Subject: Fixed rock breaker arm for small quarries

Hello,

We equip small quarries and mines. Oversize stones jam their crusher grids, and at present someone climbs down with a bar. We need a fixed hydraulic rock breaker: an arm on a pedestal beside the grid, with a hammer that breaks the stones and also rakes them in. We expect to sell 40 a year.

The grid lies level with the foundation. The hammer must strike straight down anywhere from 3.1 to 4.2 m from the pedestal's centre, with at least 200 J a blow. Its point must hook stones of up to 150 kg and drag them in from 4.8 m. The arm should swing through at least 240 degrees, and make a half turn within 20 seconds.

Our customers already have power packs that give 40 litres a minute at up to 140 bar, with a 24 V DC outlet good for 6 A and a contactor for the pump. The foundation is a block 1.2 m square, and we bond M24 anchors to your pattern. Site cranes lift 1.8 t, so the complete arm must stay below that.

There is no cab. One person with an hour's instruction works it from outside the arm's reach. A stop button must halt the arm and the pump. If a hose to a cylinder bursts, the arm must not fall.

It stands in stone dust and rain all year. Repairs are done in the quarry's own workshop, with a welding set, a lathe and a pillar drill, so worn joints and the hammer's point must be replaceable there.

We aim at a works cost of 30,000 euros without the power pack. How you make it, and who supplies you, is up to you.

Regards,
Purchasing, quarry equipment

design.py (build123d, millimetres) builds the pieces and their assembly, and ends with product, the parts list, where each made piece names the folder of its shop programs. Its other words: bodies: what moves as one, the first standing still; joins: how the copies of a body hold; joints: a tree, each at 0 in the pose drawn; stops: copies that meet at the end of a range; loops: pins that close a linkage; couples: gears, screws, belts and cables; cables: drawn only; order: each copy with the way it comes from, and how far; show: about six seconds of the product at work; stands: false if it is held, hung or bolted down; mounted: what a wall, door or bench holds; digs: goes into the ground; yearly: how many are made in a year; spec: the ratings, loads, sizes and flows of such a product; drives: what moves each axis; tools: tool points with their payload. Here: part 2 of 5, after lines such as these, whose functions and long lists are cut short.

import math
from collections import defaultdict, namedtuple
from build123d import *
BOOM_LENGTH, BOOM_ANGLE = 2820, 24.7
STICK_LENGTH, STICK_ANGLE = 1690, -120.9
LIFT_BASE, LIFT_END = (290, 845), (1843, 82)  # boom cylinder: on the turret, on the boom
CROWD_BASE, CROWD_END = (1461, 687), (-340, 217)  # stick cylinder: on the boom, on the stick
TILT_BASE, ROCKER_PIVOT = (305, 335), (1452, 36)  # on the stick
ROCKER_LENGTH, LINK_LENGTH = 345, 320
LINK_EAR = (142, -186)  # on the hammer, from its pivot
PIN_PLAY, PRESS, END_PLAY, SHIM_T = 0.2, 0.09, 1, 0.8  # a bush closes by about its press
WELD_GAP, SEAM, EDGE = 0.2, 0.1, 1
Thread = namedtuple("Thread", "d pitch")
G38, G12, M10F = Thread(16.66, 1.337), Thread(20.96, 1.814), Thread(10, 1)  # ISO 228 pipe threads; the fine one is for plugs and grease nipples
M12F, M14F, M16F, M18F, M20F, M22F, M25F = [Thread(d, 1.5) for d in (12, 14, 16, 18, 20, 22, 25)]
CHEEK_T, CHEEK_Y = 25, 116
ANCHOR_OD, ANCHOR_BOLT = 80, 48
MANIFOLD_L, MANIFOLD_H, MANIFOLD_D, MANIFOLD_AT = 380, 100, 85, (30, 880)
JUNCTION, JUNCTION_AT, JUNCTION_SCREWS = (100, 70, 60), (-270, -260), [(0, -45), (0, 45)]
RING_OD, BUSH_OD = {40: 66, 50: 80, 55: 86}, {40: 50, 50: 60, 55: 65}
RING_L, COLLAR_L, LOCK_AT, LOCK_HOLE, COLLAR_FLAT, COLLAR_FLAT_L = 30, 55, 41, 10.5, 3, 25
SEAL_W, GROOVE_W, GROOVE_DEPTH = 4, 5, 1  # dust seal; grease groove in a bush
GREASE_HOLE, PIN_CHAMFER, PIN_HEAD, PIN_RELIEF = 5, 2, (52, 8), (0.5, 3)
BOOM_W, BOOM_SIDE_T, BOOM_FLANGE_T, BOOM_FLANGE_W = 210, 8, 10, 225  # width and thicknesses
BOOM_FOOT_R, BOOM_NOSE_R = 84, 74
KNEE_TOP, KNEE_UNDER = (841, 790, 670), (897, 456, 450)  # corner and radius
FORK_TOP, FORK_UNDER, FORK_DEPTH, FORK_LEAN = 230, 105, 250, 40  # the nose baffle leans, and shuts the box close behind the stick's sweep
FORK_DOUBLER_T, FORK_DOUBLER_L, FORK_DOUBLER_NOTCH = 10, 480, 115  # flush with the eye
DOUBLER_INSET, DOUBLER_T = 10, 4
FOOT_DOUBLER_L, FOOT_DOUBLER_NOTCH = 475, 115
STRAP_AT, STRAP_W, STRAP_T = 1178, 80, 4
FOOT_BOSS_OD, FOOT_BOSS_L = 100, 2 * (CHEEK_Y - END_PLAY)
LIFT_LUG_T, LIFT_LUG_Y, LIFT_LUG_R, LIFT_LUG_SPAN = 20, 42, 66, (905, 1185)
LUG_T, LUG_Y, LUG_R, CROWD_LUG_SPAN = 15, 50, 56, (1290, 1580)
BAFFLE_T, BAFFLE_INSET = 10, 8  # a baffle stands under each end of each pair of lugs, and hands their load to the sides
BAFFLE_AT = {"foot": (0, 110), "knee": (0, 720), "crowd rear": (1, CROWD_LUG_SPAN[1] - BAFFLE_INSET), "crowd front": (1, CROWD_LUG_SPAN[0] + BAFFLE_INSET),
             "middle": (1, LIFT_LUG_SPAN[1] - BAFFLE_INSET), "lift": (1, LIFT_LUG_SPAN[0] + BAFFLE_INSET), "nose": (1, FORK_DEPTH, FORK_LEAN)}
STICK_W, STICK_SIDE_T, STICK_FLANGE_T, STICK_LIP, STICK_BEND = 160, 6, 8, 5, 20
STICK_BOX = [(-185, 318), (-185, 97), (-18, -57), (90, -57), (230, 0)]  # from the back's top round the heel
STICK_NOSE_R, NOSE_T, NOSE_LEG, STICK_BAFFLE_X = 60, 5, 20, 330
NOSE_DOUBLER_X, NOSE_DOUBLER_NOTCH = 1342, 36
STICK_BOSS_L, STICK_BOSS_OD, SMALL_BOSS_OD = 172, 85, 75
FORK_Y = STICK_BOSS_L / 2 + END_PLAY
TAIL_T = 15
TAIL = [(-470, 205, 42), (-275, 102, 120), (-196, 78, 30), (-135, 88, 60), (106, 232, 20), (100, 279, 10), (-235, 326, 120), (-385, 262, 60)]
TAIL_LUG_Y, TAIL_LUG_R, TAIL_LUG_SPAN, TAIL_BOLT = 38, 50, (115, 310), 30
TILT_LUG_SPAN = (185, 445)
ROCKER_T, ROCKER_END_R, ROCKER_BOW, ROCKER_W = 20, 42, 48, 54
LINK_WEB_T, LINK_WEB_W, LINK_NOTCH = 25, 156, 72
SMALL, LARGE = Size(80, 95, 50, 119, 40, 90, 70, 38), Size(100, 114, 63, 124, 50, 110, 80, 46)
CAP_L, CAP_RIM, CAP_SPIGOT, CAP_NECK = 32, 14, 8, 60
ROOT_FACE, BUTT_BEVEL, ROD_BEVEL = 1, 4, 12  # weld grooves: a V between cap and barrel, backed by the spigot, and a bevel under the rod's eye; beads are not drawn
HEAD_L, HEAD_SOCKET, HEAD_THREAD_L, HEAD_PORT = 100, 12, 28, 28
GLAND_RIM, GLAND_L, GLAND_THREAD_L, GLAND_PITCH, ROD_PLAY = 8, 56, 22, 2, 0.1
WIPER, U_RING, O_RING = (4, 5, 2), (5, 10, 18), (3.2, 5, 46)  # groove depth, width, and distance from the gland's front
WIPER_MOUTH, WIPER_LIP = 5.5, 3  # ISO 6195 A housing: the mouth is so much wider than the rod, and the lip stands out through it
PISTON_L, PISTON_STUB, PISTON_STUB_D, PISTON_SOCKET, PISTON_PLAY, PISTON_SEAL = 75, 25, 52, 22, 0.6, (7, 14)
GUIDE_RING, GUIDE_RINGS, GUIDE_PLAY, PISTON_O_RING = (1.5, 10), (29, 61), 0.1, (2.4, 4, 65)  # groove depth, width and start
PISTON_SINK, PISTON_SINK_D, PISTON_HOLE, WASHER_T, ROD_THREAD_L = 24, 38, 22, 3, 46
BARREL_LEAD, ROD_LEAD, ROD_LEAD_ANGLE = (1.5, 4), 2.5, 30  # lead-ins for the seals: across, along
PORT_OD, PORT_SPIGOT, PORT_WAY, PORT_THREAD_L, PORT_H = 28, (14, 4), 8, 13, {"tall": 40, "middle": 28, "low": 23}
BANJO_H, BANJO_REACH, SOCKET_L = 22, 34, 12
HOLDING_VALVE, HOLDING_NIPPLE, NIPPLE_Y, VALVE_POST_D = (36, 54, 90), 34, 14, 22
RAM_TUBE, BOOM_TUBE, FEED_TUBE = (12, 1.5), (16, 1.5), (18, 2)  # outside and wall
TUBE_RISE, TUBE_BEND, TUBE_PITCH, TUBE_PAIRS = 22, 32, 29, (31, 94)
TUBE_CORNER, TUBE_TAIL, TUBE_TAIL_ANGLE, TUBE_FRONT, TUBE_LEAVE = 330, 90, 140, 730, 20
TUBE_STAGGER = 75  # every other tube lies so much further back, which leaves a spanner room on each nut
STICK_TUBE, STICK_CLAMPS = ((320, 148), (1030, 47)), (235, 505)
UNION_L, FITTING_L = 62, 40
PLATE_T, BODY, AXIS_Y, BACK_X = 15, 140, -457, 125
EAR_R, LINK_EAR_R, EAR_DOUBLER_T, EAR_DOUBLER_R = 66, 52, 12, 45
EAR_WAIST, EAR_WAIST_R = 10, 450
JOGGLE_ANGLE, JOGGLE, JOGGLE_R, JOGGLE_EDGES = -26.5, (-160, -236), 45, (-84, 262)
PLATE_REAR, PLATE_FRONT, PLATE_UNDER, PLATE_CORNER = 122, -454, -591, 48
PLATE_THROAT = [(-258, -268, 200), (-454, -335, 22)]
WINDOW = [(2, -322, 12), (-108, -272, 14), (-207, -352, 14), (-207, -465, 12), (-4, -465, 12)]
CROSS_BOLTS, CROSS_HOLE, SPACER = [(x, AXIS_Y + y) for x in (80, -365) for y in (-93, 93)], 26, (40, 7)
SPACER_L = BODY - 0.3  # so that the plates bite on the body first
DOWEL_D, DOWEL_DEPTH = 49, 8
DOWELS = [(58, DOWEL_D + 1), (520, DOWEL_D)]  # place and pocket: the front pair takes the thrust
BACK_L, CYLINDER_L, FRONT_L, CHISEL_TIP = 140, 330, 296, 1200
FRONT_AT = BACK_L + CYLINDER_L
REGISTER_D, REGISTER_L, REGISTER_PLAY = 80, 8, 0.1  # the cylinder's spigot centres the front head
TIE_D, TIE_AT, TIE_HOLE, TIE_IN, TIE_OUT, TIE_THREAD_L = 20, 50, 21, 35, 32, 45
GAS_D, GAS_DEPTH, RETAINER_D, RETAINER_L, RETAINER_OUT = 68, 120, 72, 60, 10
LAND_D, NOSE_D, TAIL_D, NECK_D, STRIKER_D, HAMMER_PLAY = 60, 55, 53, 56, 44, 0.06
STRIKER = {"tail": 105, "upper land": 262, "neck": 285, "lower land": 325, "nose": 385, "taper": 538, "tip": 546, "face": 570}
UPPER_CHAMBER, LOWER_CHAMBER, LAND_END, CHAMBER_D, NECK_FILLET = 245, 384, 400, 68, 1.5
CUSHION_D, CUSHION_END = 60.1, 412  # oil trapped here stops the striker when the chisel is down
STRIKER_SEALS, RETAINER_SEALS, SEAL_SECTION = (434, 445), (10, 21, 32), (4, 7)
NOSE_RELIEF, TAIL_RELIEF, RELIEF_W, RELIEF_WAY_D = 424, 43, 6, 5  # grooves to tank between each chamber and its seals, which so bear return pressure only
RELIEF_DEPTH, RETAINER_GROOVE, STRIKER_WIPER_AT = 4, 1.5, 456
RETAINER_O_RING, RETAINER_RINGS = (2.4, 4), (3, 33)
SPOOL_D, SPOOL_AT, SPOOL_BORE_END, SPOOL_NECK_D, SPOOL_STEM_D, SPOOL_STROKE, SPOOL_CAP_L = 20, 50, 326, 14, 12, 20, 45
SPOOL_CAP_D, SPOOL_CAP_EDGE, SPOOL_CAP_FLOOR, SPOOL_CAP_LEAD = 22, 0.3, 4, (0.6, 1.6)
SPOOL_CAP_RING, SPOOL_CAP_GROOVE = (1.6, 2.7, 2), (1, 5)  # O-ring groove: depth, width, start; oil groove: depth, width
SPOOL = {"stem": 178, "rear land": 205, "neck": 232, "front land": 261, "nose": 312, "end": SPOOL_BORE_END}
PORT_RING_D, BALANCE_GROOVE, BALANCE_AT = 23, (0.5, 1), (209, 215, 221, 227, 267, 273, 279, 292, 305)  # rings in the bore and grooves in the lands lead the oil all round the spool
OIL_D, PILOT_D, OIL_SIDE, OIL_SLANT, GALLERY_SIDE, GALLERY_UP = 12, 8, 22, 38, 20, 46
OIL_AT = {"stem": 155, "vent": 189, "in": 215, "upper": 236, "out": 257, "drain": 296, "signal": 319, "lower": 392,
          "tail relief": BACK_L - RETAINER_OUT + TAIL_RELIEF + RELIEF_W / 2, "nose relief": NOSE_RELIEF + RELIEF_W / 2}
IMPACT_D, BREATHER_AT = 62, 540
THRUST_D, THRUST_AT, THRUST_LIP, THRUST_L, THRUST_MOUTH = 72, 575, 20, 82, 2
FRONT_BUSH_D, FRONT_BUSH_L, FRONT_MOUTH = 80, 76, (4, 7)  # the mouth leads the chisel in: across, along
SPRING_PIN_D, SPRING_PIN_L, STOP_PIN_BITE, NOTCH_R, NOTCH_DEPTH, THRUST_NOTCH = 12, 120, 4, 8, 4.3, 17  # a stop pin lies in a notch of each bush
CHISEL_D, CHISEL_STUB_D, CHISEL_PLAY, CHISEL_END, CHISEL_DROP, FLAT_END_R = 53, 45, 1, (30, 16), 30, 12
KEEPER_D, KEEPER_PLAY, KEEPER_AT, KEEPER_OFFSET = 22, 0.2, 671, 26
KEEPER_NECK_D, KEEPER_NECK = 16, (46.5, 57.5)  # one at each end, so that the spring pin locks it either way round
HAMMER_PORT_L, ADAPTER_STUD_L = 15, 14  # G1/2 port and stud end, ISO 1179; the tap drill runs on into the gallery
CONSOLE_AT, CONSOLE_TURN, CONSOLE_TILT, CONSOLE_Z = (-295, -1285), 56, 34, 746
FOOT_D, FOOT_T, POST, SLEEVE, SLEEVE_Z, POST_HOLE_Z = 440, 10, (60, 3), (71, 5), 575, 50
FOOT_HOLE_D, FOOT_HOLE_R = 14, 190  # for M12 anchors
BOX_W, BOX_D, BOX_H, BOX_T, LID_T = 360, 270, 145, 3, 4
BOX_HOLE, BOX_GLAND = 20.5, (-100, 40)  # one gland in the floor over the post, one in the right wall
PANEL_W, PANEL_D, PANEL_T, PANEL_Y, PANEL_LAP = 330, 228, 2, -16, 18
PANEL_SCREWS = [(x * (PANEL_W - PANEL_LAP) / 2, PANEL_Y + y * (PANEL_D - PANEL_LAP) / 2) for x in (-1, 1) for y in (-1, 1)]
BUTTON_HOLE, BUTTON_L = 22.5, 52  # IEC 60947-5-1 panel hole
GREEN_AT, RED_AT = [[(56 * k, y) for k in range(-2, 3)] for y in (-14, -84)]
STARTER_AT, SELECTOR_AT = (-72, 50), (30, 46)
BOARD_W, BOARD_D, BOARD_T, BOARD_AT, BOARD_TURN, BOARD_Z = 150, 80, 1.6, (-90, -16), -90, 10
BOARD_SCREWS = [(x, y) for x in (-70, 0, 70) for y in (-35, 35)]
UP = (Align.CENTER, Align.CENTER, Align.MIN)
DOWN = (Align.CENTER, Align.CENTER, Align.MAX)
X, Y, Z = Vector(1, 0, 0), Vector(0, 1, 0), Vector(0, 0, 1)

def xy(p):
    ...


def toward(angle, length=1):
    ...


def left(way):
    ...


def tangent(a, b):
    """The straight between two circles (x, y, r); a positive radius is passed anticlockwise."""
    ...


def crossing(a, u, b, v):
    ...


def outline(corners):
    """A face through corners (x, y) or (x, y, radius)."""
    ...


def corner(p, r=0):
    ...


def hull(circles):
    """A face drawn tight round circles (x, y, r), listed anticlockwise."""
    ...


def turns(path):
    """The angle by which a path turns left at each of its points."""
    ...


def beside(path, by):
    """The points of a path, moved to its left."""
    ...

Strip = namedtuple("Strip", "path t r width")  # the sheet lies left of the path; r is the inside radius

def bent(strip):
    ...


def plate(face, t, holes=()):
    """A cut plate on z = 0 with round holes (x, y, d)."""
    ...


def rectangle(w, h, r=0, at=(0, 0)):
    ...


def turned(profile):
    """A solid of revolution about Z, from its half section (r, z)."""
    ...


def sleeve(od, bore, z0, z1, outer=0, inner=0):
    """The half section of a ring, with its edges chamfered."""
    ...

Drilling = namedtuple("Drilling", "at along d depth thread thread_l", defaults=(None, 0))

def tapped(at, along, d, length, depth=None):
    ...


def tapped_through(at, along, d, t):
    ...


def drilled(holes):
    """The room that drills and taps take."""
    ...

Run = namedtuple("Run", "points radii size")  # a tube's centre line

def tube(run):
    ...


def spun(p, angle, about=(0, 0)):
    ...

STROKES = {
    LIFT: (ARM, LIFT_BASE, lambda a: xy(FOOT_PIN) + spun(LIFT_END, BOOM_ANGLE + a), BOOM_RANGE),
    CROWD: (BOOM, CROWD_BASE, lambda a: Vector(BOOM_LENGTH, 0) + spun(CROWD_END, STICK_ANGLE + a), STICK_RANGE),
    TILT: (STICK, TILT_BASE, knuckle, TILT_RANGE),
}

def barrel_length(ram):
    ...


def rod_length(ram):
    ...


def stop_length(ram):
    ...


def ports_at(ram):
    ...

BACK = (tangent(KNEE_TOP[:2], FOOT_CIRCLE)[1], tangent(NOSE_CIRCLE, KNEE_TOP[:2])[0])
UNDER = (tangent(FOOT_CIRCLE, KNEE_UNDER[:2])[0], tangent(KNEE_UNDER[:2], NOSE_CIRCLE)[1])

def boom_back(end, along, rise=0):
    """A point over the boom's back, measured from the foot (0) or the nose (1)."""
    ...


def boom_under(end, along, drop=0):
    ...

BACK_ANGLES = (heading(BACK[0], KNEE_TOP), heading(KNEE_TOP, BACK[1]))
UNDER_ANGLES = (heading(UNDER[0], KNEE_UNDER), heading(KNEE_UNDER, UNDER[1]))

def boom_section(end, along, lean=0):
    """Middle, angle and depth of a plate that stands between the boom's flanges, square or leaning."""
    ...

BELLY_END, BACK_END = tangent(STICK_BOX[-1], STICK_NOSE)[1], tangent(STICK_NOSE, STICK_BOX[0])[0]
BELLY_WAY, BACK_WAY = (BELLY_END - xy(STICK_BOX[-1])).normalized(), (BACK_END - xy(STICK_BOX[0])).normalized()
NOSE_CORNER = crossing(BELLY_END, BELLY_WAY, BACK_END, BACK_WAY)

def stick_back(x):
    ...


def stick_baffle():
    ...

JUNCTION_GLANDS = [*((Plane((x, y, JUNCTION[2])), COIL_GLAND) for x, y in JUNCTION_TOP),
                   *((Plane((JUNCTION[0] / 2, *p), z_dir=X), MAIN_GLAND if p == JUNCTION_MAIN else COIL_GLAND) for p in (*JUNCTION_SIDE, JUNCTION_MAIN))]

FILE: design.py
def make_junction_box():
    with BuildPart() as box:
        extrude(rectangle(*JUNCTION[:2], 6), JUNCTION[2])
        add(plate(rectangle(24, JUNCTION[1] + 36, 6), 4, [(x, y, 5.5) for x, y in JUNCTION_SCREWS]))
        for plane, (across, length) in JUNCTION_GLANDS:
            add(plane * stack((-across, 0, length / 3), (across - 1, length / 3, length)))
    return box.part


# ================================================================ pivots
def make_ring(d):
    return turned(sleeve(RING_OD[d], d, 0, RING_L, EDGE, EDGE))


def collar(od, d, length, lock):
    """A pin's eye with two flats and a hole for the cross bolt."""
    with BuildPart() as part:
        add(turned(sleeve(od, d, 0, length, EDGE, EDGE)))
        with Locations(*[(side * od / 2, 0, lock) for side in (1, -1)]):
            Box(2 * COLLAR_FLAT, od, COLLAR_FLAT_L, mode=Mode.SUBTRACT)
        with Locations(Plane((0, 0, lock), z_dir=X)):
            Cylinder(LOCK_HOLE / 2, od, mode=Mode.SUBTRACT)
    return part.part


def make_collar(d):
    return collar(RING_OD[d], d, COLLAR_L, LOCK_AT)


ANCHOR_Y = LARGE.eye_w / 2 + END_PLAY
ANCHOR_L = CHEEK_Y + CHEEK_T + 5 - ANCHOR_Y
EYE_Y = SMALL.eye_w / 2 + END_PLAY


def make_anchor_boss():
    return collar(ANCHOR_OD, LARGE.pin, ANCHOR_L, ANCHOR_BOLT)


TAIL_BOSS_L = STICK_W / 2 + TAIL_T - EYE_Y


def make_tail_boss():
    return collar(RING_OD[40], SMALL.pin, TAIL_BOSS_L, TAIL_BOLT)


Pin = namedtuple("Pin", "d length lock grease head")  # from the greased end: cross bolt, grease outlets


def forked(d, gap):
    """The pin for a ring and a collar that stand gap from the middle."""
    return Pin(d, 2 * gap + RING_L + COLLAR_L, RING_L + 2 * gap + LOCK_AT, (RING_L + gap,), False)


PINS = {
    "Foot pin": forked(55, CHEEK_Y), "Lift pin": forked(50, ANCHOR_Y), "Stick pin": forked(50, FORK_Y),
    "Lug pin": forked(40, EYE_Y), "Hammer pin": forked(40, FORK_Y),
    "Anchor pin": Pin(50, 2 * (ANCHOR_Y + ANCHOR_L), 2 * ANCHOR_Y + ANCHOR_L + ANCHOR_BOLT, (ANCHOR_Y + ANCHOR_L,), False),
    "Tail pin": Pin(40, 2 * (EYE_Y + TAIL_BOSS_L), 2 * EYE_Y + TAIL_BOSS_L + TAIL_BOLT, (EYE_Y + TAIL_BOSS_L,), False),
    "Rocker pin": forked(40, FORK_Y)._replace(grease=tuple(RING_L + FORK_Y + k * 61 for k in (-1, 0, 1)), head=True),
}


def grease_thread(pin):
    """A long grease way is a wide one."""
    return M16F if max(pin.grease) > 120 else M10F


def pin_holes(pin):
    back = PIN_HEAD[1] * pin.head
    return [tapped((0, 0, -back), Z, grease_thread(pin), 10, back + max(pin.grease) + 4),
            *(Drilling((0, pin.d / 2, z), -Y, GREASE_HOLE, pin.d / 2) for z in pin.grease),
            Drilling((pin.d / 2, 0, pin.lock), -X, LOCK_HOLE, pin.d + 2)]


def pin_profile(pin):
    r, c, (head_d, head_l) = (pin.d - PIN_PLAY) / 2, PIN_CHAMFER, PIN_HEAD
    relief = [(r - PIN_RELIEF[0], 0), (r - PIN_RELIEF[0], PIN_RELIEF[1]), (r, PIN_RELIEF[1])]
    start = [(0, -head_l), (head_d / 2 - EDGE, -head_l), (head_d / 2, EDGE - head_l), (head_d / 2, 0), *relief] if pin.head else [(0, 0), (r - c, 0), (r, c)]
    return [*start, (r, pin.length - c), (r - c, pin.length), (0, pin.length)]


def make_pin(name):
    with BuildPart() as pin:
        add(turned(pin_profile(PINS[name])))
        add(drilled(pin_holes(PINS[name])), mode=Mode.SUBTRACT)
    return pin.part


BUSHES = {"Bush 40 short": (40, 40), "Bush 40": (40, 60), "Bush 50": (50, 70), "Bush 55": (55, 70)}


def make_bush(name):
    d, length = BUSHES[name]
    with BuildPart() as bush:
        add(turned(sleeve(BUSH_OD[d] + PRESS, d, 0, length, EDGE, EDGE / 2)))
        with Locations((0, 0, length / 2)):
            Cylinder(d / 2 + GROOVE_DEPTH, GROOVE_W, mode=Mode.SUBTRACT)
    return bush.part


LINK_EYE_L = FORK_Y - END_PLAY - EYE_Y
BOSSES = {"Foot boss": (FOOT_BOSS_OD, 55, FOOT_BOSS_L), "Stick boss": (STICK_BOSS_OD, 50, STICK_BOSS_L),
          "Nose boss": (SMALL_BOSS_OD, 40, STICK_BOSS_L), "Link eye": (SMALL_BOSS_OD, 40, LINK_EYE_L)}


def make_boss(name):
    od, d, length = BOSSES[name]
    return turned(sleeve(od, BUSH_OD[d], -length / 2, length / 2, EDGE, EDGE / 2))


def eye_hole(p, d):
    return (xy(p).X, xy(p).Y, RING_OD[d] + 2 * WELD_GAP)


def lug(a, b, pin, r, d, t):
    """A lug that stands on the straight from a to b, left of it."""
    return plate(hull([corner(a), corner(b), (*pin, r)]), t, [eye_hole(pin, d)])


# ================================================================ boom
def make_boom_side():
    ends = [crossing(BACK[k], toward(BACK_ANGLES[k]), UNDER[k], toward(UNDER_ANGLES[k])) for k in (0, 1)]
    side = outline([corner(ends[0], BOOM_FOOT_R), KNEE_UNDER, corner(ends[1], BOOM_NOSE_R), KNEE_TOP])
    return plate(side, BOOM_SIDE_T, [(0, 0, FOOT_BOSS_OD + 2 * WELD_GAP), eye_hole((BOOM_LENGTH, 0), 50)])


BOOM_TOP = Strip([boom_back(0, 0, SEAM), beside([BACK[0], KNEE_TOP, BACK[1]], SEAM)[1], boom_back(1, FORK_TOP, SEAM)],
                 BOOM_FLANGE_T, KNEE_TOP[2] + SEAM, BOOM_FLANGE_W)
BOOM_BOTTOM = Strip([boom_under(1, FORK_UNDER, SEAM), beside([UNDER[1], KNEE_UNDER, UNDER[0]], SEAM)[1], boom_under(0, 0, SEAM)],
                    BOOM_FLANGE_T, KNEE_UNDER[2] - SEAM - BOOM_FLANGE_T, BOOM_FLANGE_W)
BOOM_SKIN = BOOM_FLANGE_T + SEAM


def make_boom_top():
    return bent(BOOM_TOP)


def make_boom_bottom():
    return bent(BOOM_BOTTOM)


def make_baffle(name):
    wall = BOOM_SIDE_T + FORK_DOUBLER_T * (name == "nose")
    return plate(rectangle(boom_section(*BAFFLE_AT[name])[2], BOOM_W - 2 * wall, 8), BAFFLE_T, [(0, 0, 40)] * (name not in ("foot", "nose")))


def make_boom_strap():
    return plate(rectangle(STRAP_W, round(boom_section(1, STRAP_AT)[2]) - 2 * DOUBLER_INSET, 8), STRAP_T)


def make_foot_doubler():
    """Runs out in a fishtail."""
    tips = boom_under(0, FOOT_DOUBLER_L, -DOUBLER_INSET), boom_back(0, FOOT_DOUBLER_L, -DOUBLER_INSET)
    heel = crossing(tips[0], toward(UNDER_ANGLES[0]), tips[1], toward(BACK_ANGLES[0]))
    notch = (tips[0] + tips[1]) / 2 - toward(boom_section(0, FOOT_DOUBLER_L)[1], FOOT_DOUBLER_NOTCH)
    shape = outline([corner(heel, BOOM_FOOT_R - DOUBLER_INSET), corner(tips[0], 10), corner(notch, 40), corner(tips[1], 10)])
    return plate(shape, DOUBLER_T, [(0, 0, FOOT_BOSS_OD + 2 * WELD_GAP)])


def make_fork_doubler():
    """As deep as the side, with their edges welded together; it runs on into the box, past the nose baffle, and out in a fishtail."""
    tips = boom_back(1, FORK_DOUBLER_L), boom_under(1, FORK_DOUBLER_L)
    nose = crossing(BACK[1], toward(BACK_ANGLES[1]), UNDER[1], toward(UNDER_ANGLES[1]))
    notch = (tips[0] + tips[1]) / 2 + toward(boom_section(1, FORK_DOUBLER_L)[1], FORK_DOUBLER_NOTCH)
    shape = outline([corner(nose, BOOM_NOSE_R), corner(tips[0], 10), corner(notch, 40), corner(tips[1], 10)])
    return plate(shape, FORK_DOUBLER_T, [eye_hole((BOOM_LENGTH, 0), 50)])


def make_lift_lug():
    return lug(*(boom_under(1, s, BOOM_SKIN) for s in LIFT_LUG_SPAN), LIFT_END, LIFT_LUG_R, 50, LIFT_LUG_T)


def make_crowd_lug():
    return lug(*(boom_back(1, s, BOOM_SKIN) for s in CROWD_LUG_SPAN[::-1]), CROWD_BASE, LUG_R, 40, LUG_T)


# ================================================================ stick and linkage
STICK_INSIDE = STICK_W - 2 * STICK_SIDE_T
STICK_BELLY = Strip([*STICK_BOX, BELLY_END - BELLY_WAY * NOSE_LEG], STICK_FLANGE_T, STICK_BEND, STICK_INSIDE)
STICK_NOSE_CAP = Strip([BELLY_END - BELLY_WAY * NOSE_LEG, NOSE_CORNER, BACK_END - BACK_WAY * NOSE_LEG], NOSE_T, STICK_NOSE_R - NOSE_T, STICK_INSIDE)
STICK_BACK_L = round((BACK_END - stick_back(STICK_BOX[0][0] + STICK_FLANGE_T * (1 - BACK_WAY.Y))).length - NOSE_LEG - SEAM, 1)


def make_stick_side():
    path = [BACK_END, *STICK_BOX, BELLY_END]
    edge = [corner(p, STICK_BEND + (STICK_FLANGE_T + STICK_LIP if t > 0 else -STICK_LIP)) for p, t in zip(beside(path, -STICK_LIP), turns(path)) if t]
    edge[0] = (*edge[0][:2], STICK_LIP)
    nose = beside([BELLY_END, NOSE_CORNER, BACK_END], -STICK_LIP)[1]
    holes = [(0, 0, STICK_BOSS_OD), (*ROCKER_PIVOT, SMALL_BOSS_OD), (STICK_LENGTH, 0, SMALL_BOSS_OD)]
    return plate(outline([*edge, corner(nose, STICK_NOSE_R + STICK_LIP)]), STICK_SIDE_T, [(x, y, d + 2 * WELD_GAP) for x, y, d in holes])


def make_nose_doubler():
    """Runs out in a fishtail."""
    path = beside([crossing(Vector(NOSE_DOUBLER_X, 0), Y, BELLY_END, BELLY_WAY), NOSE_CORNER, stick_back(NOSE_DOUBLER_X)], STICK_LIP)
    shape = outline([corner(path[0], 8), corner(path[1], STICK_NOSE_R - STICK_LIP), corner(path[2], 8), corner((path[0] + path[2]) / 2 + X * NOSE_DOUBLER_NOTCH, 20)])
    return plate(shape, DOUBLER_T, [(*p, SMALL_BOSS_OD + 2 * WELD_GAP) for p in (ROCKER_PIVOT, (STICK_LENGTH, 0))])


def make_stick_belly():
    return bent(STICK_BELLY)


def make_stick_nose():
    return bent(STICK_NOSE_CAP)


def make_stick_back():
    return plate(rectangle(STICK_BACK_L, STICK_INSIDE), STICK_FLANGE_T)


def make_stick_baffle():
    return plate(rectangle(stick_baffle()[1], STICK_INSIDE, 8), BAFFLE_T, [(0, 0, 40)])


def make_tail_plate():
    return plate(outline(TAIL), TAIL_T, [eye_hole(CROWD_END, 40)])


def make_tail_lug():  # holds the tail boss beside the rod's eye
    return lug(*(Vector(STICK_BOX[0][0], y) for y in TAIL_LUG_SPAN), CROWD_END, TAIL_LUG_R, 40, LUG_T)


def make_tilt_lug():
    return lug(*map(stick_back, TILT_LUG_SPAN), TILT_BASE, LUG_R, 40, LUG_T)


def make_rocker():
    with BuildPart() as rocker:
        with BuildSketch():
            SlotArc(Edge.make_three_point_arc((0, 0), (ROCKER_LENGTH / 2, ROCKER_BOW), (ROCKER_LENGTH, 0)), ROCKER_W)
            with Locations((0, 0), (ROCKER_LENGTH, 0)):
                Circle(ROCKER_END_R)
                Circle(RING_OD[40] / 2 + WELD_GAP, mode=Mode.SUBTRACT)
        extrude(amount=ROCKER_T)
    return rocker.part


def make_link_web():
    a, b, w = SMALL_BOSS_OD / 2, LINK_LENGTH - SMALL_BOSS_OD / 2, LINK_WEB_W / 2
    notch = EYE_Y + 3
    return plate(outline([(a, -w), (b, -w), (b, w), (a, w), (a, notch), (LINK_NOTCH, notch, 15), (LINK_NOTCH, -notch, 15), (a, -notch)]), LINK_WEB_T)


# ================================================================ cylinders
def make_eye(size):
    with BuildPart() as eye:
        add(turned(sleeve(size.eye_od, BUSH_OD[size.pin], -size.eye_w / 2, size.eye_w / 2, EDGE, EDGE / 2)))
        with Locations((size.flat, 0, 0)):
            Box(size.eye_od, size.eye_od, size.eye_w, align=(Align.MIN, Align.CENTER, Align.CENTER), mode=Mode.SUBTRACT)
    return eye.part


def cap_profile(size):
    spigot, end = size.bore / 2 - WELD_GAP / 2, CAP_L + CAP_SPIGOT
    return [(0, 0), (CAP_NECK / 2, 0), (size.od / 2, CAP_L - CAP_RIM), (size.od / 2, CAP_L - BUTT_BEVEL), (size.bore / 2 + ROOT_FACE, CAP_L), (spigot, CAP_L),
            (spigot, end - EDGE), (spigot - EDGE, end), (0, end)]


def make_cap(size):
    return turned(cap_profile(size))


def barrel_port(ram):
    return Drilling((ram.size.od / 2, 0, ports_at(ram)[0] - ram.size.flat - CAP_L), -X, PORT_SPIGOT[0], 12)


def make_barrel(ram):
    r, bore, length = ram.size.od / 2, ram.size.bore / 2, barrel_length(ram)
    with BuildPart() as barrel:
        add(turned([(bore, 0), (bore + ROOT_FACE, 0), (r, BUTT_BEVEL), (r, length), (bore + BARREL_LEAD[0], length), (bore, length - BARREL_LEAD[1])]))
        add(drilled([barrel_port(ram)]), mode=Mode.SUBTRACT)
    return barrel.part


def gland_thread(size):
    return Thread(size.bore + 8, GLAND_PITCH)


def head_port(size):
    return Drilling((size.head_od / 2, 0, HEAD_PORT), -X, PORT_SPIGOT[0], (size.head_od - size.bore) / 2 + 4)


def make_head(size):
    r, seal, socket, thread = size.head_od / 2, size.bore / 2 + 1, size.od / 2 + WELD_GAP / 2, gland_thread(size).d / 2
    start = HEAD_L - HEAD_THREAD_L
    with BuildPart() as head:
        add(turned([(socket, 0), (r - 2, 0), (r, 2), (r, HEAD_L - EDGE), (r - EDGE, HEAD_L), (thread, HEAD_L), (thread, start), (seal + 1, start), (seal, start - 3),
                    (seal, HEAD_SOCKET), (socket, HEAD_SOCKET)]))
        add(drilled([head_port(size)]), mode=Mode.SUBTRACT)
    return head.part


def gland_holes(size):
    """For a pin spanner."""
    return [Drilling(toward(a, size.bore / 2 + 2) + Z * GLAND_RIM, -Z, 6, 4) for a in (0, 180)]


def make_gland(size):
    rim, seal, thread, bore = size.head_od / 2 - 4, size.bore / 2 + 1 - ROD_PLAY / 2, gland_thread(size).d / 2, size.rod / 2
    with BuildPart() as gland:
        add(turned([(bore, -GLAND_L), (seal - EDGE, -GLAND_L), (seal, EDGE - GLAND_L), (seal, -GLAND_THREAD_L), (thread - 2, -GLAND_THREAD_L), (thread, 2 - GLAND_THREAD_L),
                    (thread, -5), (thread - 1.5, -5), (thread - 1.5, 0), (rim, 0), (rim, GLAND_RIM - EDGE), (rim - EDGE, GLAND_RIM), (bore, GLAND_RIM)]))
        for depth, width, back in (WIPER, U_RING):
            with Locations((0, 0, GLAND_RIM - back)):
                Cylinder(bore + depth, width, align=DOWN, mode=Mode.SUBTRACT)
        with Locations((0, 0, GLAND_RIM)):
            Hole(bore + WIPER_MOUTH / 2, WIPER[2])
        depth, width, back = O_RING
        add(turned(sleeve(2 * seal, 2 * (seal - depth), GLAND_RIM - back - width, GLAND_RIM - back)), mode=Mode.SUBTRACT)
        add(drilled(gland_holes(size)), mode=Mode.SUBTRACT)
    return gland.part


PISTON_GROOVE = (PISTON_STUB + PISTON_L - PISTON_SEAL[1]) / 2


PISTON_GROOVES = [(*PISTON_SEAL, PISTON_GROOVE), *((*GUIDE_RING, z) for z in GUIDE_RINGS)]


def make_piston(size):  # its screw bears on steel, and an O-ring in the socket seals it on the rod
    r, stub, socket = (size.bore - PISTON_PLAY) / 2, PISTON_STUB_D / 2, PISTON_L - PISTON_SOCKET
    rod, hole, sink = size.rod / 2, PISTON_HOLE / 2, PISTON_SINK_D / 2
    with BuildPart() as piston:
        add(turned([(sink, 0), (stub - EDGE, 0), (stub, EDGE), (stub, PISTON_STUB), (r - EDGE, PISTON_STUB), (r, PISTON_STUB + EDGE), (r, PISTON_L - EDGE), (r - EDGE, PISTON_L),
                    (rod + EDGE, PISTON_L), (rod, PISTON_L - EDGE), (rod, socket), (hole, socket), (hole, PISTON_SINK), (sink, PISTON_SINK)]))
        for depth, width, z in PISTON_GROOVES:
            add(turned(sleeve(size.bore, size.bore - 2 * depth, z, z + width)), mode=Mode.SUBTRACT)
        depth, width, z = PISTON_O_RING
        with Locations((0, 0, z)):
            Cylinder(rod + depth, width, align=UP, mode=Mode.SUBTRACT)
    return piston.part


ROD_HOLE, ROD_LEAD_L = tapped((0, 0, 0), Z, 20, ROD_THREAD_L), ROD_LEAD / math.tan(math.radians(ROD_LEAD_ANGLE))


def make_rod(ram):
    r, length = (ram.size.rod - ROD_PLAY) / 2, rod_length(ram)
    with BuildPart() as rod:
        add(turned([(0, 0), (r - ROD_LEAD, 0), (r, ROD_LEAD_L), (r, length - ROD_BEVEL), (r - ROD_BEVEL, length), (0, length)]))
        add(drilled([ROD_HOLE]), mode=Mode.SUBTRACT)
    return rod.part


def stop_section(size):
    return size.rod + 13, 6


def stop_hole(size):
    od, wall = stop_section(size)
    return tapped_through((od / 2, 0, 15), -X, 6, wall)


def make_stop_tube(ram):
    od, wall = stop_section(ram.size)
    with BuildPart() as stop:
        add(turned(sleeve(od, od - 2 * wall, 0, stop_length(ram))))
        add(drilled([stop_hole(ram.size)]), mode=Mode.SUBTRACT)
    return stop.part


def port_holes(name):
    top = (0, 0, PORT_H[name])
    return [Drilling(top, -Z, PORT_WAY, PORT_H[name] + PORT_SPIGOT[1] + 2), tapped(top, -Z, G38, PORT_THREAD_L)]


def port_profile(name):
    r, spigot, h = PORT_OD / 2, PORT_SPIGOT[0] / 2 - WELD_GAP / 2, PORT_H[name]
    return [(0, -PORT_SPIGOT[1]), (spigot, -PORT_SPIGOT[1]), (spigot, 0), (r, 0), (r, h), (0, h)]


def make_port(name):
    with BuildPart() as port:
        add(turned(port_profile(name)))
        add(drilled(port_holes(name)), mode=Mode.SUBTRACT)
    return port.part


def post_hole(name):
    """In the post that carries the holding valve level with the base port's banjo."""
    return tapped((0, 0, PORT_H[name] + (BANJO_H - HOLDING_VALVE[0]) / 2), -Z, 8, 12)


def make_valve_post(name):
    with BuildPart() as post:
        Cylinder(VALVE_POST_D / 2, post_hole(name).at[2], align=UP)
        add(drilled([post_hole(name)]), mode=Mode.SUBTRACT)
    return post.part


# ================================================================ tubes
def boom_run(end, set_back=0):
    """From the hose end behind the foot, up the boom's back."""
    bend = boom_back(0, TUBE_CORNER, BOOM_SKIN + TUBE_RISE)
    radius, lead = KNEE_TOP[2] + BOOM_SKIN + TUBE_RISE, [bend + toward(TUBE_TAIL_ANGLE, TUBE_TAIL + set_back), bend]
    knee = beside([BACK[0], KNEE_TOP, BACK[1]], BOOM_SKIN + TUBE_RISE)[1]
    if end == "nose":
        return Run([*lead, knee, boom_back(1, TUBE_FRONT + set_back, BOOM_SKIN + TUBE_RISE)], [0, TUBE_BEND, radius, 0], BOOM_TUBE)
    leave = knee - toward(BACK_ANGLES[0], radius * (math.tan(math.radians(BACK_ANGLES[0] - BACK_ANGLES[1]) / 2) - math.tan(math.radians(TUBE_LEAVE) / 2)))
    onward = toward(BACK_ANGLES[0] - TUBE_LEAVE)
    if end == "knee":
        return Run([*lead, leave, leave + onward * (400 - set_back)], [0, TUBE_BEND, radius, 0], BOOM_TUBE)
    over = leave + onward * 335
    down = over + Z * end * 92
    return Run([*lead, leave, over, down, down + toward(-68, 150)], [0, TUBE_BEND, radius, TUBE_BEND, TUBE_BEND, 0], BOOM_TUBE)


def straight(length, size):
    return Run([Vector(), Z * length], [0, 0], size)


def ram_runs(ram):
    rear, front = ports_at(ram)
    ends = BANJO_REACH + HOLDING_VALVE[2] / 2 - 2 * SOCKET_L
    return straight(ram.valve - rear - ends, RAM_TUBE), straight(front - ram.valve - ends, RAM_TUBE)


def gooseneck(reach, rise):
    """From a fitting on the manifold, out of the cover's front and back over it."""
    turn, top = Vector(-reach, 0), Vector(-reach, rise)
    return Run([Vector(SOCKET_L - FITTING_L - MANIFOLD_L / 2, 0), turn, top, top + toward(30, 62)], [0, 36, 36, 0], FEED_TUBE)


RUNS = {
    "Boom tube": boom_run("nose"), "Crowd tube": boom_run("knee"), "Lift tube left": boom_run(-1),
    "Boom tube set back": boom_run("nose", TUBE_STAGGER), "Crowd tube set back": boom_run("knee", TUBE_STAGGER), "Lift tube right": boom_run(1, TUBE_STAGGER),
    "Stick tube": straight(round(math.dist(*STICK_TUBE)), BOOM_TUBE),
    "Tilt elbow tube": Run([Vector(), Z * 54, Z * 54 + Vector(math.cos(math.radians(32)), 0, -math.sin(math.radians(32))) * 68], [0, 22, 0], RAM_TUBE),
    "Pressure neck": gooseneck(488, 96), "Return neck": gooseneck(528, 175),
    **{f"{ram.name} {end} tube": run for ram in STROKES for end, run in zip(("base", "head"), ram_runs(ram))},
}


def make_tube(name):
    return tube(RUNS[name])


# ================================================================ hammer
JOGGLE_RISE = FORK_Y + END_PLAY - BODY / 2


def joggled(u, n):
    return spun((u, n), JOGGLE_ANGLE)

def hammer_outline(stretch=0):
    """The side plate; in the flat, its ears lie further out by stretch."""
    front, rear = JOGGLE_EDGES
    out, across = joggled(0, stretch), joggled(0, 1)
    ear, link_ear, foot = (*tuple(out)[:2], EAR_R), (*tuple(xy(LINK_EAR) + out)[:2], LINK_EAR_R), joggled(front, JOGGLE[0] + 12) + out
    throat, crown = tangent(ear, tuple(foot)[:2]), tangent(link_ear, ear)
    corners = [corner(crossing(crown[0], crown[1] - crown[0], joggled(rear, 0), across), LINK_EAR_R),
               corner(crossing(crown[0], crown[1] - crown[0], throat[0], throat[1] - throat[0]), EAR_R), corner(foot),
               corner(joggled(front, JOGGLE[1] - 10)), *PLATE_THROAT,
               (PLATE_FRONT, PLATE_UNDER + PLATE_CORNER, 20), (PLATE_FRONT + PLATE_CORNER, PLATE_UNDER, 20), (PLATE_REAR, PLATE_UNDER, PLATE_CORNER),
               corner(crossing(joggled(rear, 0), across, Vector(PLATE_REAR, 0), Y))]
    with BuildSketch() as side:
        add(outline(corners))
        add(outline(WINDOW), mode=Mode.SUBTRACT)
        with Locations(*CROSS_BOLTS):
            Circle(CROSS_HOLE / 2, mode=Mode.SUBTRACT)
        with Locations(*[(BACK_X - s, AXIS_Y) for s, _ in DOWELS]):
            Circle((DOWEL_D + WELD_GAP) / 2, mode=Mode.SUBTRACT)
        with Locations(out, xy(LINK_EAR) + out):
            Circle(RING_OD[40] / 2 + WELD_GAP, mode=Mode.SUBTRACT)
    return side.sketch


JOGGLE_STRIP = Strip([(-900, 0), (JOGGLE[1], 0), (JOGGLE[0], JOGGLE_RISE), (200, JOGGLE_RISE)], PLATE_T, JOGGLE_R, 1200)


def make_right_plate():
    with BuildPart() as side:
        extrude(hammer_outline(), PLATE_T + JOGGLE_RISE, dir=Z)
        add(Plane((0, 0, 0), x_dir=joggled(0, 1), z_dir=joggled(1, 0)) * bent(JOGGLE_STRIP), mode=Mode.INTERSECT)
    return side.part


def make_left_plate():
    with BuildPart() as side:
        add(make_right_plate())
        mirror(about=Plane.XY, mode=Mode.REPLACE)
    return side.part


def make_ear_doubler():
    ear = xy(LINK_EAR)
    with BuildSketch() as shape:
        add(hull([(0, 0, EAR_DOUBLER_R), (*LINK_EAR, EAR_DOUBLER_R)]))
        with Locations(*[ear / 2 + left(ear) * side * (EAR_DOUBLER_R - EAR_WAIST + EAR_WAIST_R) for side in (1, -1)]):
            Circle(EAR_WAIST_R, mode=Mode.SUBTRACT)
    return plate(shape.face(), EAR_DOUBLER_T, [eye_hole((0, 0), 40), eye_hole(LINK_EAR, 40)])


def make_thrust_dowel():  # welded in and dressed flush
    return turned(sleeve(DOWEL_D - WELD_GAP, 0, 0.5 - DOWEL_DEPTH, PLATE_T, EDGE))


def make_plate_spacer():
    return turned(sleeve(SPACER[0], SPACER[0] - 2 * SPACER[1], 0, SPACER_L))


TIES = [(x, y) for x in (-TIE_AT, TIE_AT) for y in (-TIE_AT, TIE_AT)]


def hammer_block(start, length, bore, holes, dowel=None):
    """A length of the hammer's square body, less its bore (r, z), its drillings and a thrust dowel's pockets."""
    with BuildPart() as block:
        with Locations((0, 0, start)):
            Box(BODY, BODY, length, align=UP)
        add(turned([(0, bore[0][1]), *bore, (0, bore[-1][1])]), mode=Mode.SUBTRACT)
        add(drilled(holes), mode=Mode.SUBTRACT)
        if dowel:
            with Locations(*[Plane((0, side * BODY / 2, dowel[0]), z_dir=Y * side) for side in (1, -1)]):
                Hole(dowel[1] / 2, DOWEL_DEPTH)
    return block.part


SPIGOT_AT = BACK_L - RETAINER_OUT
BACK_BORE = [(GAS_D / 2, BACK_L - GAS_DEPTH), (GAS_D / 2, SPIGOT_AT), (RETAINER_D / 2, SPIGOT_AT), (RETAINER_D / 2, BACK_L - EDGE), (RETAINER_D / 2 + EDGE, BACK_L)]
GAS_VALVE_AT = (BODY / 2, 0, 88)
BACK_HOLES = [*(Drilling((x, y, 0), Z, TIE_HOLE, BACK_L + 2) for x, y in TIES), tapped(GAS_VALVE_AT, -X, G38, 13), Drilling(GAS_VALVE_AT, -X, 6, 42)]


def make_back_head():
    return hammer_block(0, BACK_L, BACK_BORE, BACK_HOLES, DOWELS[0])


RETAINER_END = SPIGOT_AT + RETAINER_L


def grooves(r, starts, section=SEAL_SECTION):
    depth, width = section
    return [p for s in starts for p in ((r, s), (r + depth, s), (r + depth, s + width), (r, s + width))]


NOSE_MOUTH, REGISTER_END = NOSE_D + WIPER_MOUTH, FRONT_AT + REGISTER_L
CYLINDER_BORE = [(RETAINER_D / 2 + EDGE, BACK_L), (RETAINER_D / 2, BACK_L + EDGE), (RETAINER_D / 2, RETAINER_END), (CHAMBER_D / 2, RETAINER_END), (CHAMBER_D / 2, UPPER_CHAMBER),
                 (LAND_D / 2, UPPER_CHAMBER), (LAND_D / 2, LOWER_CHAMBER), (CHAMBER_D / 2, LOWER_CHAMBER), (CHAMBER_D / 2, LAND_END), (CUSHION_D / 2, LAND_END), (CUSHION_D / 2, CUSHION_END),
                 (NOSE_D / 2, CUSHION_END), *grooves(NOSE_D / 2, [NOSE_RELIEF], (RELIEF_DEPTH, RELIEF_W)), *grooves(NOSE_D / 2, STRIKER_SEALS),
                 *grooves(NOSE_D / 2, [STRIKER_WIPER_AT], WIPER[:2])[:-1], (NOSE_MOUTH / 2, STRIKER_WIPER_AT + WIPER[1]), (NOSE_MOUTH / 2, REGISTER_END)]
TOP = BODY / 2
HAMMER_PORTS = [(TOP, OIL_SIDE, OIL_AT["in"]), (TOP, -OIL_SIDE, OIL_AT["out"])]
# Plugged at their mouths: the ways down into the bores, and the pressure and tank galleries
MAIN_WAYS = [Drilling((TOP, y, OIL_AT[k]), -X, OIL_D, depth) for k, y, depth in (("upper", 0, 42), ("lower", GALLERY_SIDE, 48))]
PILOT_WAYS = [Drilling((TOP, y, OIL_AT[k]), -X, PILOT_D, depth) for k, y, depth in (("signal", 0, 42), ("drain", -GALLERY_SIDE, 50), ("stem", 12, 24), ("vent", -12, 24),
                                                                                       ("tail relief", -GALLERY_SIDE, 24), ("nose relief", -GALLERY_SIDE, 24))]
RELIEF_WAYS = [Drilling((TOP, -GALLERY_SIDE, OIL_AT[k]), -X, RELIEF_WAY_D, depth) for k, depth in (("tail relief", 43), ("nose relief", 48))]
GALLERIES = [Drilling((GALLERY_UP, side * GALLERY_SIDE, z), ahead, OIL_D, CYLINDER_L / 2 + 0.5) for side in (1, -1) for z, ahead in ((BACK_L, Z), (FRONT_AT, -Z))]
CYLINDER_HOLES = [*(Drilling((x, y, z), Z * side, TIE_HOLE, CYLINDER_L / 2 + 2) for x, y in TIES for z, side in ((BACK_L, 1), (FRONT_AT, -1))), *MAIN_WAYS, *PILOT_WAYS, *RELIEF_WAYS, *GALLERIES,
                  *(tapped(h.at, h.along, M10F, 9.5, 11.5) for h in PILOT_WAYS), *(tapped(h.at, h.along, M14F, 9, 11.5) for h in MAIN_WAYS), *(tapped(h.at, h.along, M14F, 12.5) for h in GALLERIES),
                  *(tapped(p, -X, G12, HAMMER_PORT_L, TOP - GALLERY_UP) for p in HAMMER_PORTS),
                  *(Drilling((x, y + math.copysign(1.5, y), z), toward(180 + math.copysign(OIL_SLANT, y)), OIL_D, 27) for x, y, z in HAMMER_PORTS)]


REGISTER_R = (REGISTER_D - REGISTER_PLAY) / 2
REGISTER = [(REGISTER_R - EDGE, REGISTER_END), (REGISTER_R, REGISTER_END - EDGE), (REGISTER_R, FRONT_AT)]
PORT_RINGS = [OIL_AT[k] - OIL_D / 2 for k in ("in", "out")]
SPOOL_BORE = [(SPOOL_CAP_D / 2 + SPOOL_CAP_LEAD[0], BACK_L), (SPOOL_CAP_D / 2, BACK_L + SPOOL_CAP_LEAD[1]), (SPOOL_CAP_D / 2, BACK_L + SPOOL_CAP_L), (SPOOL_D / 2, BACK_L + SPOOL_CAP_L),
              *grooves(SPOOL_D / 2, PORT_RINGS, ((PORT_RING_D - SPOOL_D) / 2, OIL_D)), (SPOOL_D / 2, SPOOL_BORE_END)]


def make_hammer_cylinder():
    with BuildPart() as block:
        add(hammer_block(BACK_L, CYLINDER_L, CYLINDER_BORE, CYLINDER_HOLES))
        add(turned([*REGISTER, (NOSE_MOUTH / 2, FRONT_AT), (NOSE_MOUTH / 2, REGISTER_END)]))
        with Locations((SPOOL_AT, 0)):
            add(turned([(0, BACK_L), *SPOOL_BORE, (0, SPOOL_BORE_END)]), mode=Mode.SUBTRACT)
    return block.part


FRONT_END = FRONT_AT + FRONT_L
FRONT_BUSH_AT, THRUST_END = FRONT_END - FRONT_BUSH_L, THRUST_AT + THRUST_L
REGISTER_BORE = [(REGISTER_D / 2 + EDGE, FRONT_AT), (REGISTER_D / 2, FRONT_AT + EDGE), (REGISTER_D / 2, REGISTER_END + EDGE), (IMPACT_D / 2, REGISTER_END + EDGE)]
# Each bush has a seat and a shoulder of its own, and the thrust bush passes freely to its seat
BUSH_BORE = [(THRUST_D / 2, THRUST_AT), (THRUST_D / 2, THRUST_END - 2 * EDGE), (THRUST_D / 2 + EDGE / 2, THRUST_END), (THRUST_D / 2 + EDGE / 2, FRONT_BUSH_AT),
             (FRONT_BUSH_D / 2, FRONT_BUSH_AT), (FRONT_BUSH_D / 2, FRONT_END - EDGE), (FRONT_BUSH_D / 2 + EDGE, FRONT_END)]
FRONT_BORE = [*REGISTER_BORE, (IMPACT_D / 2, THRUST_AT), *BUSH_BORE]
CHISEL_NIPPLE, BREATHER = (-10, TOP, KEEPER_AT), (TOP, 0, BREATHER_AT)
SPRING_PIN_HOLES = [*(Drilling((STOP_PIN_BITE - (od + SPRING_PIN_D) / 2, TOP, z), -Y, SPRING_PIN_D, BODY + 2) for od, z in ((THRUST_D, THRUST_AT + THRUST_NOTCH), (FRONT_BUSH_D, FRONT_END - FRONT_BUSH_L / 2))),
                    Drilling((TOP, sum(KEEPER_NECK) / 2, KEEPER_AT + (KEEPER_NECK_D + SPRING_PIN_D) / 2 + KEEPER_PLAY), -X, SPRING_PIN_D, BODY + 2)]
FRONT_HOLES = [*(tapped((x, y, FRONT_AT), Z, TIE_D, TIE_IN + 3) for x, y in TIES), Drilling((KEEPER_OFFSET, TOP, KEEPER_AT), -Y, KEEPER_D, BODY + 2), *SPRING_PIN_HOLES,
               tapped(CHISEL_NIPPLE, -Y, M10F, 10, TOP - THRUST_D / 2 + 4), tapped(BREATHER, -X, G38, 13), Drilling(BREATHER, -X, 8, TOP - IMPACT_D / 2 + 2)]


def make_front_head():
    return hammer_block(FRONT_AT, FRONT_L, FRONT_BORE, FRONT_HOLES, DOWELS[1])


def striker_profile():
    s = STRIKER
    tail, land, nose, tip = (TAIL_D - HAMMER_PLAY) / 2, (LAND_D - HAMMER_PLAY) / 2, (NOSE_D - HAMMER_PLAY) / 2, STRIKER_D / 2
    return [(0, s["tail"]), (tail - 2, s["tail"]), (tail, s["tail"] + 5), (tail, s["upper land"], NECK_FILLET), (land, s["upper land"]), (land, s["neck"]), (NECK_D / 2, s["neck"], NECK_FILLET),
            (NECK_D / 2, s["lower land"], NECK_FILLET), (land, s["lower land"]), (land, s["nose"]), (nose, s["nose"], NECK_FILLET), (nose, s["taper"]), (tip, s["tip"]), (tip, s["face"] - 2),
            (tip - 2, s["face"]), (0, s["face"])]


def make_striker():
    return turned(striker_profile())


RETAINER_WAY = Drilling((RETAINER_D / 2, 0, TAIL_RELIEF + RELIEF_W / 2), -X, RELIEF_WAY_D, (RETAINER_D - TAIL_D) / 2)
RETAINER_GROOVES = [*((*RETAINER_O_RING, z) for z in RETAINER_RINGS), (RETAINER_GROOVE, RELIEF_W, TAIL_RELIEF)]


def make_seal_retainer():
    r, bore = (RETAINER_D - HAMMER_PLAY) / 2, TAIL_D / 2
    inside = [*grooves(bore, RETAINER_SEALS), *grooves(bore, [TAIL_RELIEF], (RETAINER_GROOVE, RELIEF_W))]
    with BuildPart() as retainer:
        add(turned([*sleeve(2 * r, TAIL_D, 0, RETAINER_L, EDGE / 2)[:-2], (bore + NECK_FILLET, RETAINER_L), (bore, RETAINER_L - NECK_FILLET), *inside[::-1], (bore, 0)]))
        for depth, width, z in RETAINER_GROOVES:
            add(turned(sleeve(2 * r, 2 * (r - depth), z, z + width)), mode=Mode.SUBTRACT)
        add(drilled([RETAINER_WAY]), mode=Mode.SUBTRACT)
    return retainer.part


def spool_profile():
    s, land, stem, neck = SPOOL, (SPOOL_D - HAMMER_PLAY) / 2, (SPOOL_STEM_D - HAMMER_PLAY) / 2, SPOOL_NECK_D / 2
    return [(0, s["stem"]), (stem - EDGE / 2, s["stem"]), (stem, s["stem"] + EDGE / 2), (stem, s["rear land"]), (land, s["rear land"]), (land, s["neck"]), (neck, s["neck"], NECK_FILLET),
            (neck, s["front land"], NECK_FILLET), (land, s["front land"]), (land, s["nose"]), (neck, s["nose"]), (neck, s["end"]), (0, s["end"])]


def make_spool():
    # Line pressure on its stem holds it forward, where its neck vents the upper chamber and the striker rises.
    # The rising striker uncovers the signal way, whose pressure on its nose throws it back to feed the upper chamber
    land, (depth, width) = SPOOL_D - HAMMER_PLAY, BALANCE_GROOVE
    with BuildPart() as spool:
        add(turned(spool_profile()))
        with Locations(*[(0, 0, z) for z in BALANCE_AT]):
            add(turned(sleeve(SPOOL_D, land - 2 * depth, 0, width)), mode=Mode.SUBTRACT)
    return spool.part


SPOOL_CAP_WAY = Drilling((0, SPOOL_CAP_D / 2, OIL_AT["stem"] - BACK_L), -Y, 4, SPOOL_CAP_D / 2)
SPOOL_CAP_GROOVES = [SPOOL_CAP_RING, (*SPOOL_CAP_GROOVE, OIL_AT["stem"] - BACK_L - SPOOL_CAP_GROOVE[1] / 2)]


def make_spool_cap():
    r = (SPOOL_CAP_D - HAMMER_PLAY) / 2
    with BuildPart() as cap:
        add(turned([(0, 0), (r, 0), (r, SPOOL_CAP_L - SPOOL_CAP_EDGE), (r - SPOOL_CAP_EDGE, SPOOL_CAP_L), (SPOOL_STEM_D / 2, SPOOL_CAP_L), (SPOOL_STEM_D / 2, SPOOL_CAP_FLOOR), (0, SPOOL_CAP_FLOOR)]))
        for depth, width, z in SPOOL_CAP_GROOVES:
            add(turned(sleeve(2 * r, 2 * (r - depth), z, z + width)), mode=Mode.SUBTRACT)
        add(drilled([SPOOL_CAP_WAY]), mode=Mode.SUBTRACT)
    return cap.part


def thrust_profile():
    r, lip, bore = (THRUST_D + PRESS) / 2, (CHISEL_STUB_D + CHISEL_PLAY) / 2, (CHISEL_D + CHISEL_PLAY) / 2
    return [(lip, 0), (r - EDGE, 0), (r, EDGE), (r, THRUST_L - EDGE), (r - EDGE, THRUST_L), (bore + THRUST_MOUTH, THRUST_L), (bore, THRUST_L - THRUST_MOUTH),
            (bore, THRUST_LIP, EDGE), (lip + EDGE, THRUST_LIP), (lip, THRUST_LIP - EDGE)]


def front_profile():
    *outside, _, _, inner, mouth = sleeve(FRONT_BUSH_D + PRESS, CHISEL_D + CHISEL_PLAY, 0, FRONT_BUSH_L, EDGE, EDGE)
    return [*outside, (inner[0] + FRONT_MOUTH[0], FRONT_BUSH_L), (inner[0], FRONT_BUSH_L - FRONT_MOUTH[1]), inner, mouth]


def notched(profile, od, z):
    """A chisel bush with the notch for its stop pin."""
    with BuildPart() as bush:
        add(turned(profile))
        with Locations(Plane((NOTCH_DEPTH - NOTCH_R - od / 2, 0, z), z_dir=Y)):
            Cylinder(NOTCH_R, od, mode=Mode.SUBTRACT)
    return bush.part


def make_thrust_bush():
    return notched(thrust_profile(), THRUST_D, THRUST_NOTCH)


def make_front_bush():
    return notched(front_profile(), FRONT_BUSH_D, FRONT_BUSH_L / 2)


CHISEL_SHOULDER = THRUST_AT + THRUST_LIP
CHISEL_FLAT = (KEEPER_OFFSET - KEEPER_D / 2 - 0.5, KEEPER_AT - KEEPER_D / 2 - CHISEL_DROP, KEEPER_AT + KEEPER_D / 2 + 4)  # height, from, to; its round end takes the keeper pin


def chisel_profile():
    r, stub, top = CHISEL_D / 2, CHISEL_STUB_D / 2, STRIKER["face"]
    return [(0, top), (stub - 2, top), (stub, top + 2), (stub, CHISEL_SHOULDER, NECK_FILLET), (r - EDGE / 2, CHISEL_SHOULDER), (r, CHISEL_SHOULDER + EDGE / 2),
            (r, CHISEL_TIP - CHISEL_END[1]), (CHISEL_END[0] / 2, CHISEL_TIP), (0, CHISEL_TIP)]


def make_chisel():
    height, start, end = CHISEL_FLAT
    with BuildPart() as chisel:
        add(turned(chisel_profile()))
        extrude(Plane.XZ * rectangle(CHISEL_D, end - start, FLAT_END_R, (height + CHISEL_D / 2, (start + end) / 2)), CHISEL_D / 2, both=True, mode=Mode.SUBTRACT)
    return chisel.part


def make_keeper_pin():
    plain, r, neck, (a, b) = sleeve(KEEPER_D - KEEPER_PLAY, 0, 1 - TOP, TOP - 1, EDGE), (KEEPER_D - KEEPER_PLAY) / 2, KEEPER_NECK_D / 2, KEEPER_NECK
    necks = [p for z0, z1 in ((-b, -a), (a, b)) for p in ((r, z0), (neck, z0, NECK_FILLET), (neck, z1, NECK_FILLET), (r, z1))]
    return turned([*plain[:2], *necks, *plain[2:]])


TIE_L = TIE_OUT + FRONT_AT + TIE_IN


def make_tie_rod():
    return turned(sleeve(TIE_D, 0, 0, TIE_L, 1.5 * EDGE))


# ================================================================ console
def make_console_foot():
    return plate(Circle(FOOT_D / 2), FOOT_T, [corner(toward(45 + 90 * k, FOOT_HOLE_R), FOOT_HOLE_D) for k in range(4)])


POST_L = math.floor(CONSOLE_Z - POST[0] / 2 * math.tan(math.radians(CONSOLE_TILT)) - FOOT_T)
POST_HOLE = Drilling((-POST[0] / 2, 0, POST_HOLE_Z - FOOT_T), X, 18, 8)
SLEEVE_HOLES = [tapped_through((0, SLEEVE[0] / 2, z), -Y, 6, SLEEVE[1]) for z in (25, 110)]


def make_console_post():
    with BuildPart() as post:
        add(turned(sleeve(POST[0], POST[0] - 2 * POST[1], 0, POST_L)))
        add(drilled([POST_HOLE]), mode=Mode.SUBTRACT)
    return post.part


def make_console_sleeve():
    with BuildPart() as socket:
        add(turned(sleeve(SLEEVE[0], SLEEVE[0] - 2 * SLEEVE[1], 0, CONSOLE_Z)))
        split(bisect_by=Plane(Location((0, 0, CONSOLE_Z - SLEEVE_Z), (CONSOLE_TILT, 0, 0))), keep=Keep.BOTTOM)
        add(drilled(SLEEVE_HOLES), mode=Mode.SUBTRACT)
    return socket.part


BOX_WALL_H = BOX_H - LID_T
BOX_EAR_H = BOX_WALL_H - 3 * BOX_T
BOX_FLOOR_HOLES = [(0, 0, BOX_HOLE), *(corner(xy(BOARD_AT) + spun(p, BOARD_TURN), 4.2) for p in BOARD_SCREWS)]


def box_walls(across, along):
    return Strip([(-across / 2, BOX_WALL_H), (-across / 2, 0), (across / 2, 0), (across / 2, BOX_WALL_H)], BOX_T, BOX_T, along - 4 * BOX_T - 1)


def make_console_box():
    # Above its bend each wall runs on to the corner; the corners are welded shut, which is not drawn
    with BuildPart() as box:
        for plane, across, along in ((Plane.XZ, BOX_W, BOX_D), (Plane.YZ, BOX_D, BOX_W)):
            add(plane * bent(box_walls(across, along)))
            with Locations(plane), Locations(*[(side * (across - BOX_T) / 2, BOX_WALL_H - BOX_EAR_H / 2) for side in (1, -1)]):
                Box(BOX_T, BOX_EAR_H, along - 2 * (BOX_T + WELD_GAP))
        for x, y, d in BOX_FLOOR_HOLES:
            with Locations((x, y, BOX_T)):
                Hole(d / 2, BOX_T)
        with Locations(Plane((BOX_W / 2, *BOX_GLAND), z_dir=X)):
            Hole(BOX_HOLE / 2, BOX_T)
    return box.part


LID_HOLES = [tapped_through((x, y, LID_T), -Z, 4, LID_T) for x, y in PANEL_SCREWS]


def make_console_lid():
    with BuildPart() as lid:
        extrude(rectangle(BOX_W, BOX_D, 4), LID_T)
        extrude(rectangle(PANEL_W - 2 * PANEL_LAP, PANEL_D - 2 * PANEL_LAP, 6, (0, PANEL_Y)), LID_T, mode=Mode.SUBTRACT)
        add(drilled(LID_HOLES), mode=Mode.SUBTRACT)
    return lid.part


def make_panel():
    holes = [(x, y, BUTTON_HOLE) for x, y in (*GREEN_AT, *RED_AT, STARTER_AT, SELECTOR_AT)] + [(x, y, 4.5) for x, y in PANEL_SCREWS]
    return plate(rectangle(PANEL_W, PANEL_D, 3, (0, PANEL_Y)), PANEL_T, holes)


def make_relay_board():
    return plate(rectangle(BOARD_W, BOARD_D), BOARD_T, [(x, y, 3.2) for x, y in BOARD_SCREWS])


# ================================================================ bought parts
HEX = {6: (10, 4), 8: (13, 5.3), 10: (16, 6.4), 12: (18, 7.5), 20: (30, 12.5), 24: (36, 15)}  # across flats, head
NUT_H = {10: 8.4, 20: 20, 24: 24}
SOCKET_KEY = {4: 3, 5: 4, 6: 5, 8: 6, 12: 10, 16: 14, 20: 17}
SOCKET_HEAD = {5: 8.5, 6: 10, 8: 13, 12: 18, 16: 24, 20: 30}


def hexagon(flats, z0, z1):
    with BuildPart() as part:
        with BuildSketch(Plane.XY.offset(z0)):
            RegularPolygon(flats / 2, 6, major_radius=False)
        extrude(amount=z1 - z0)
    return part.part
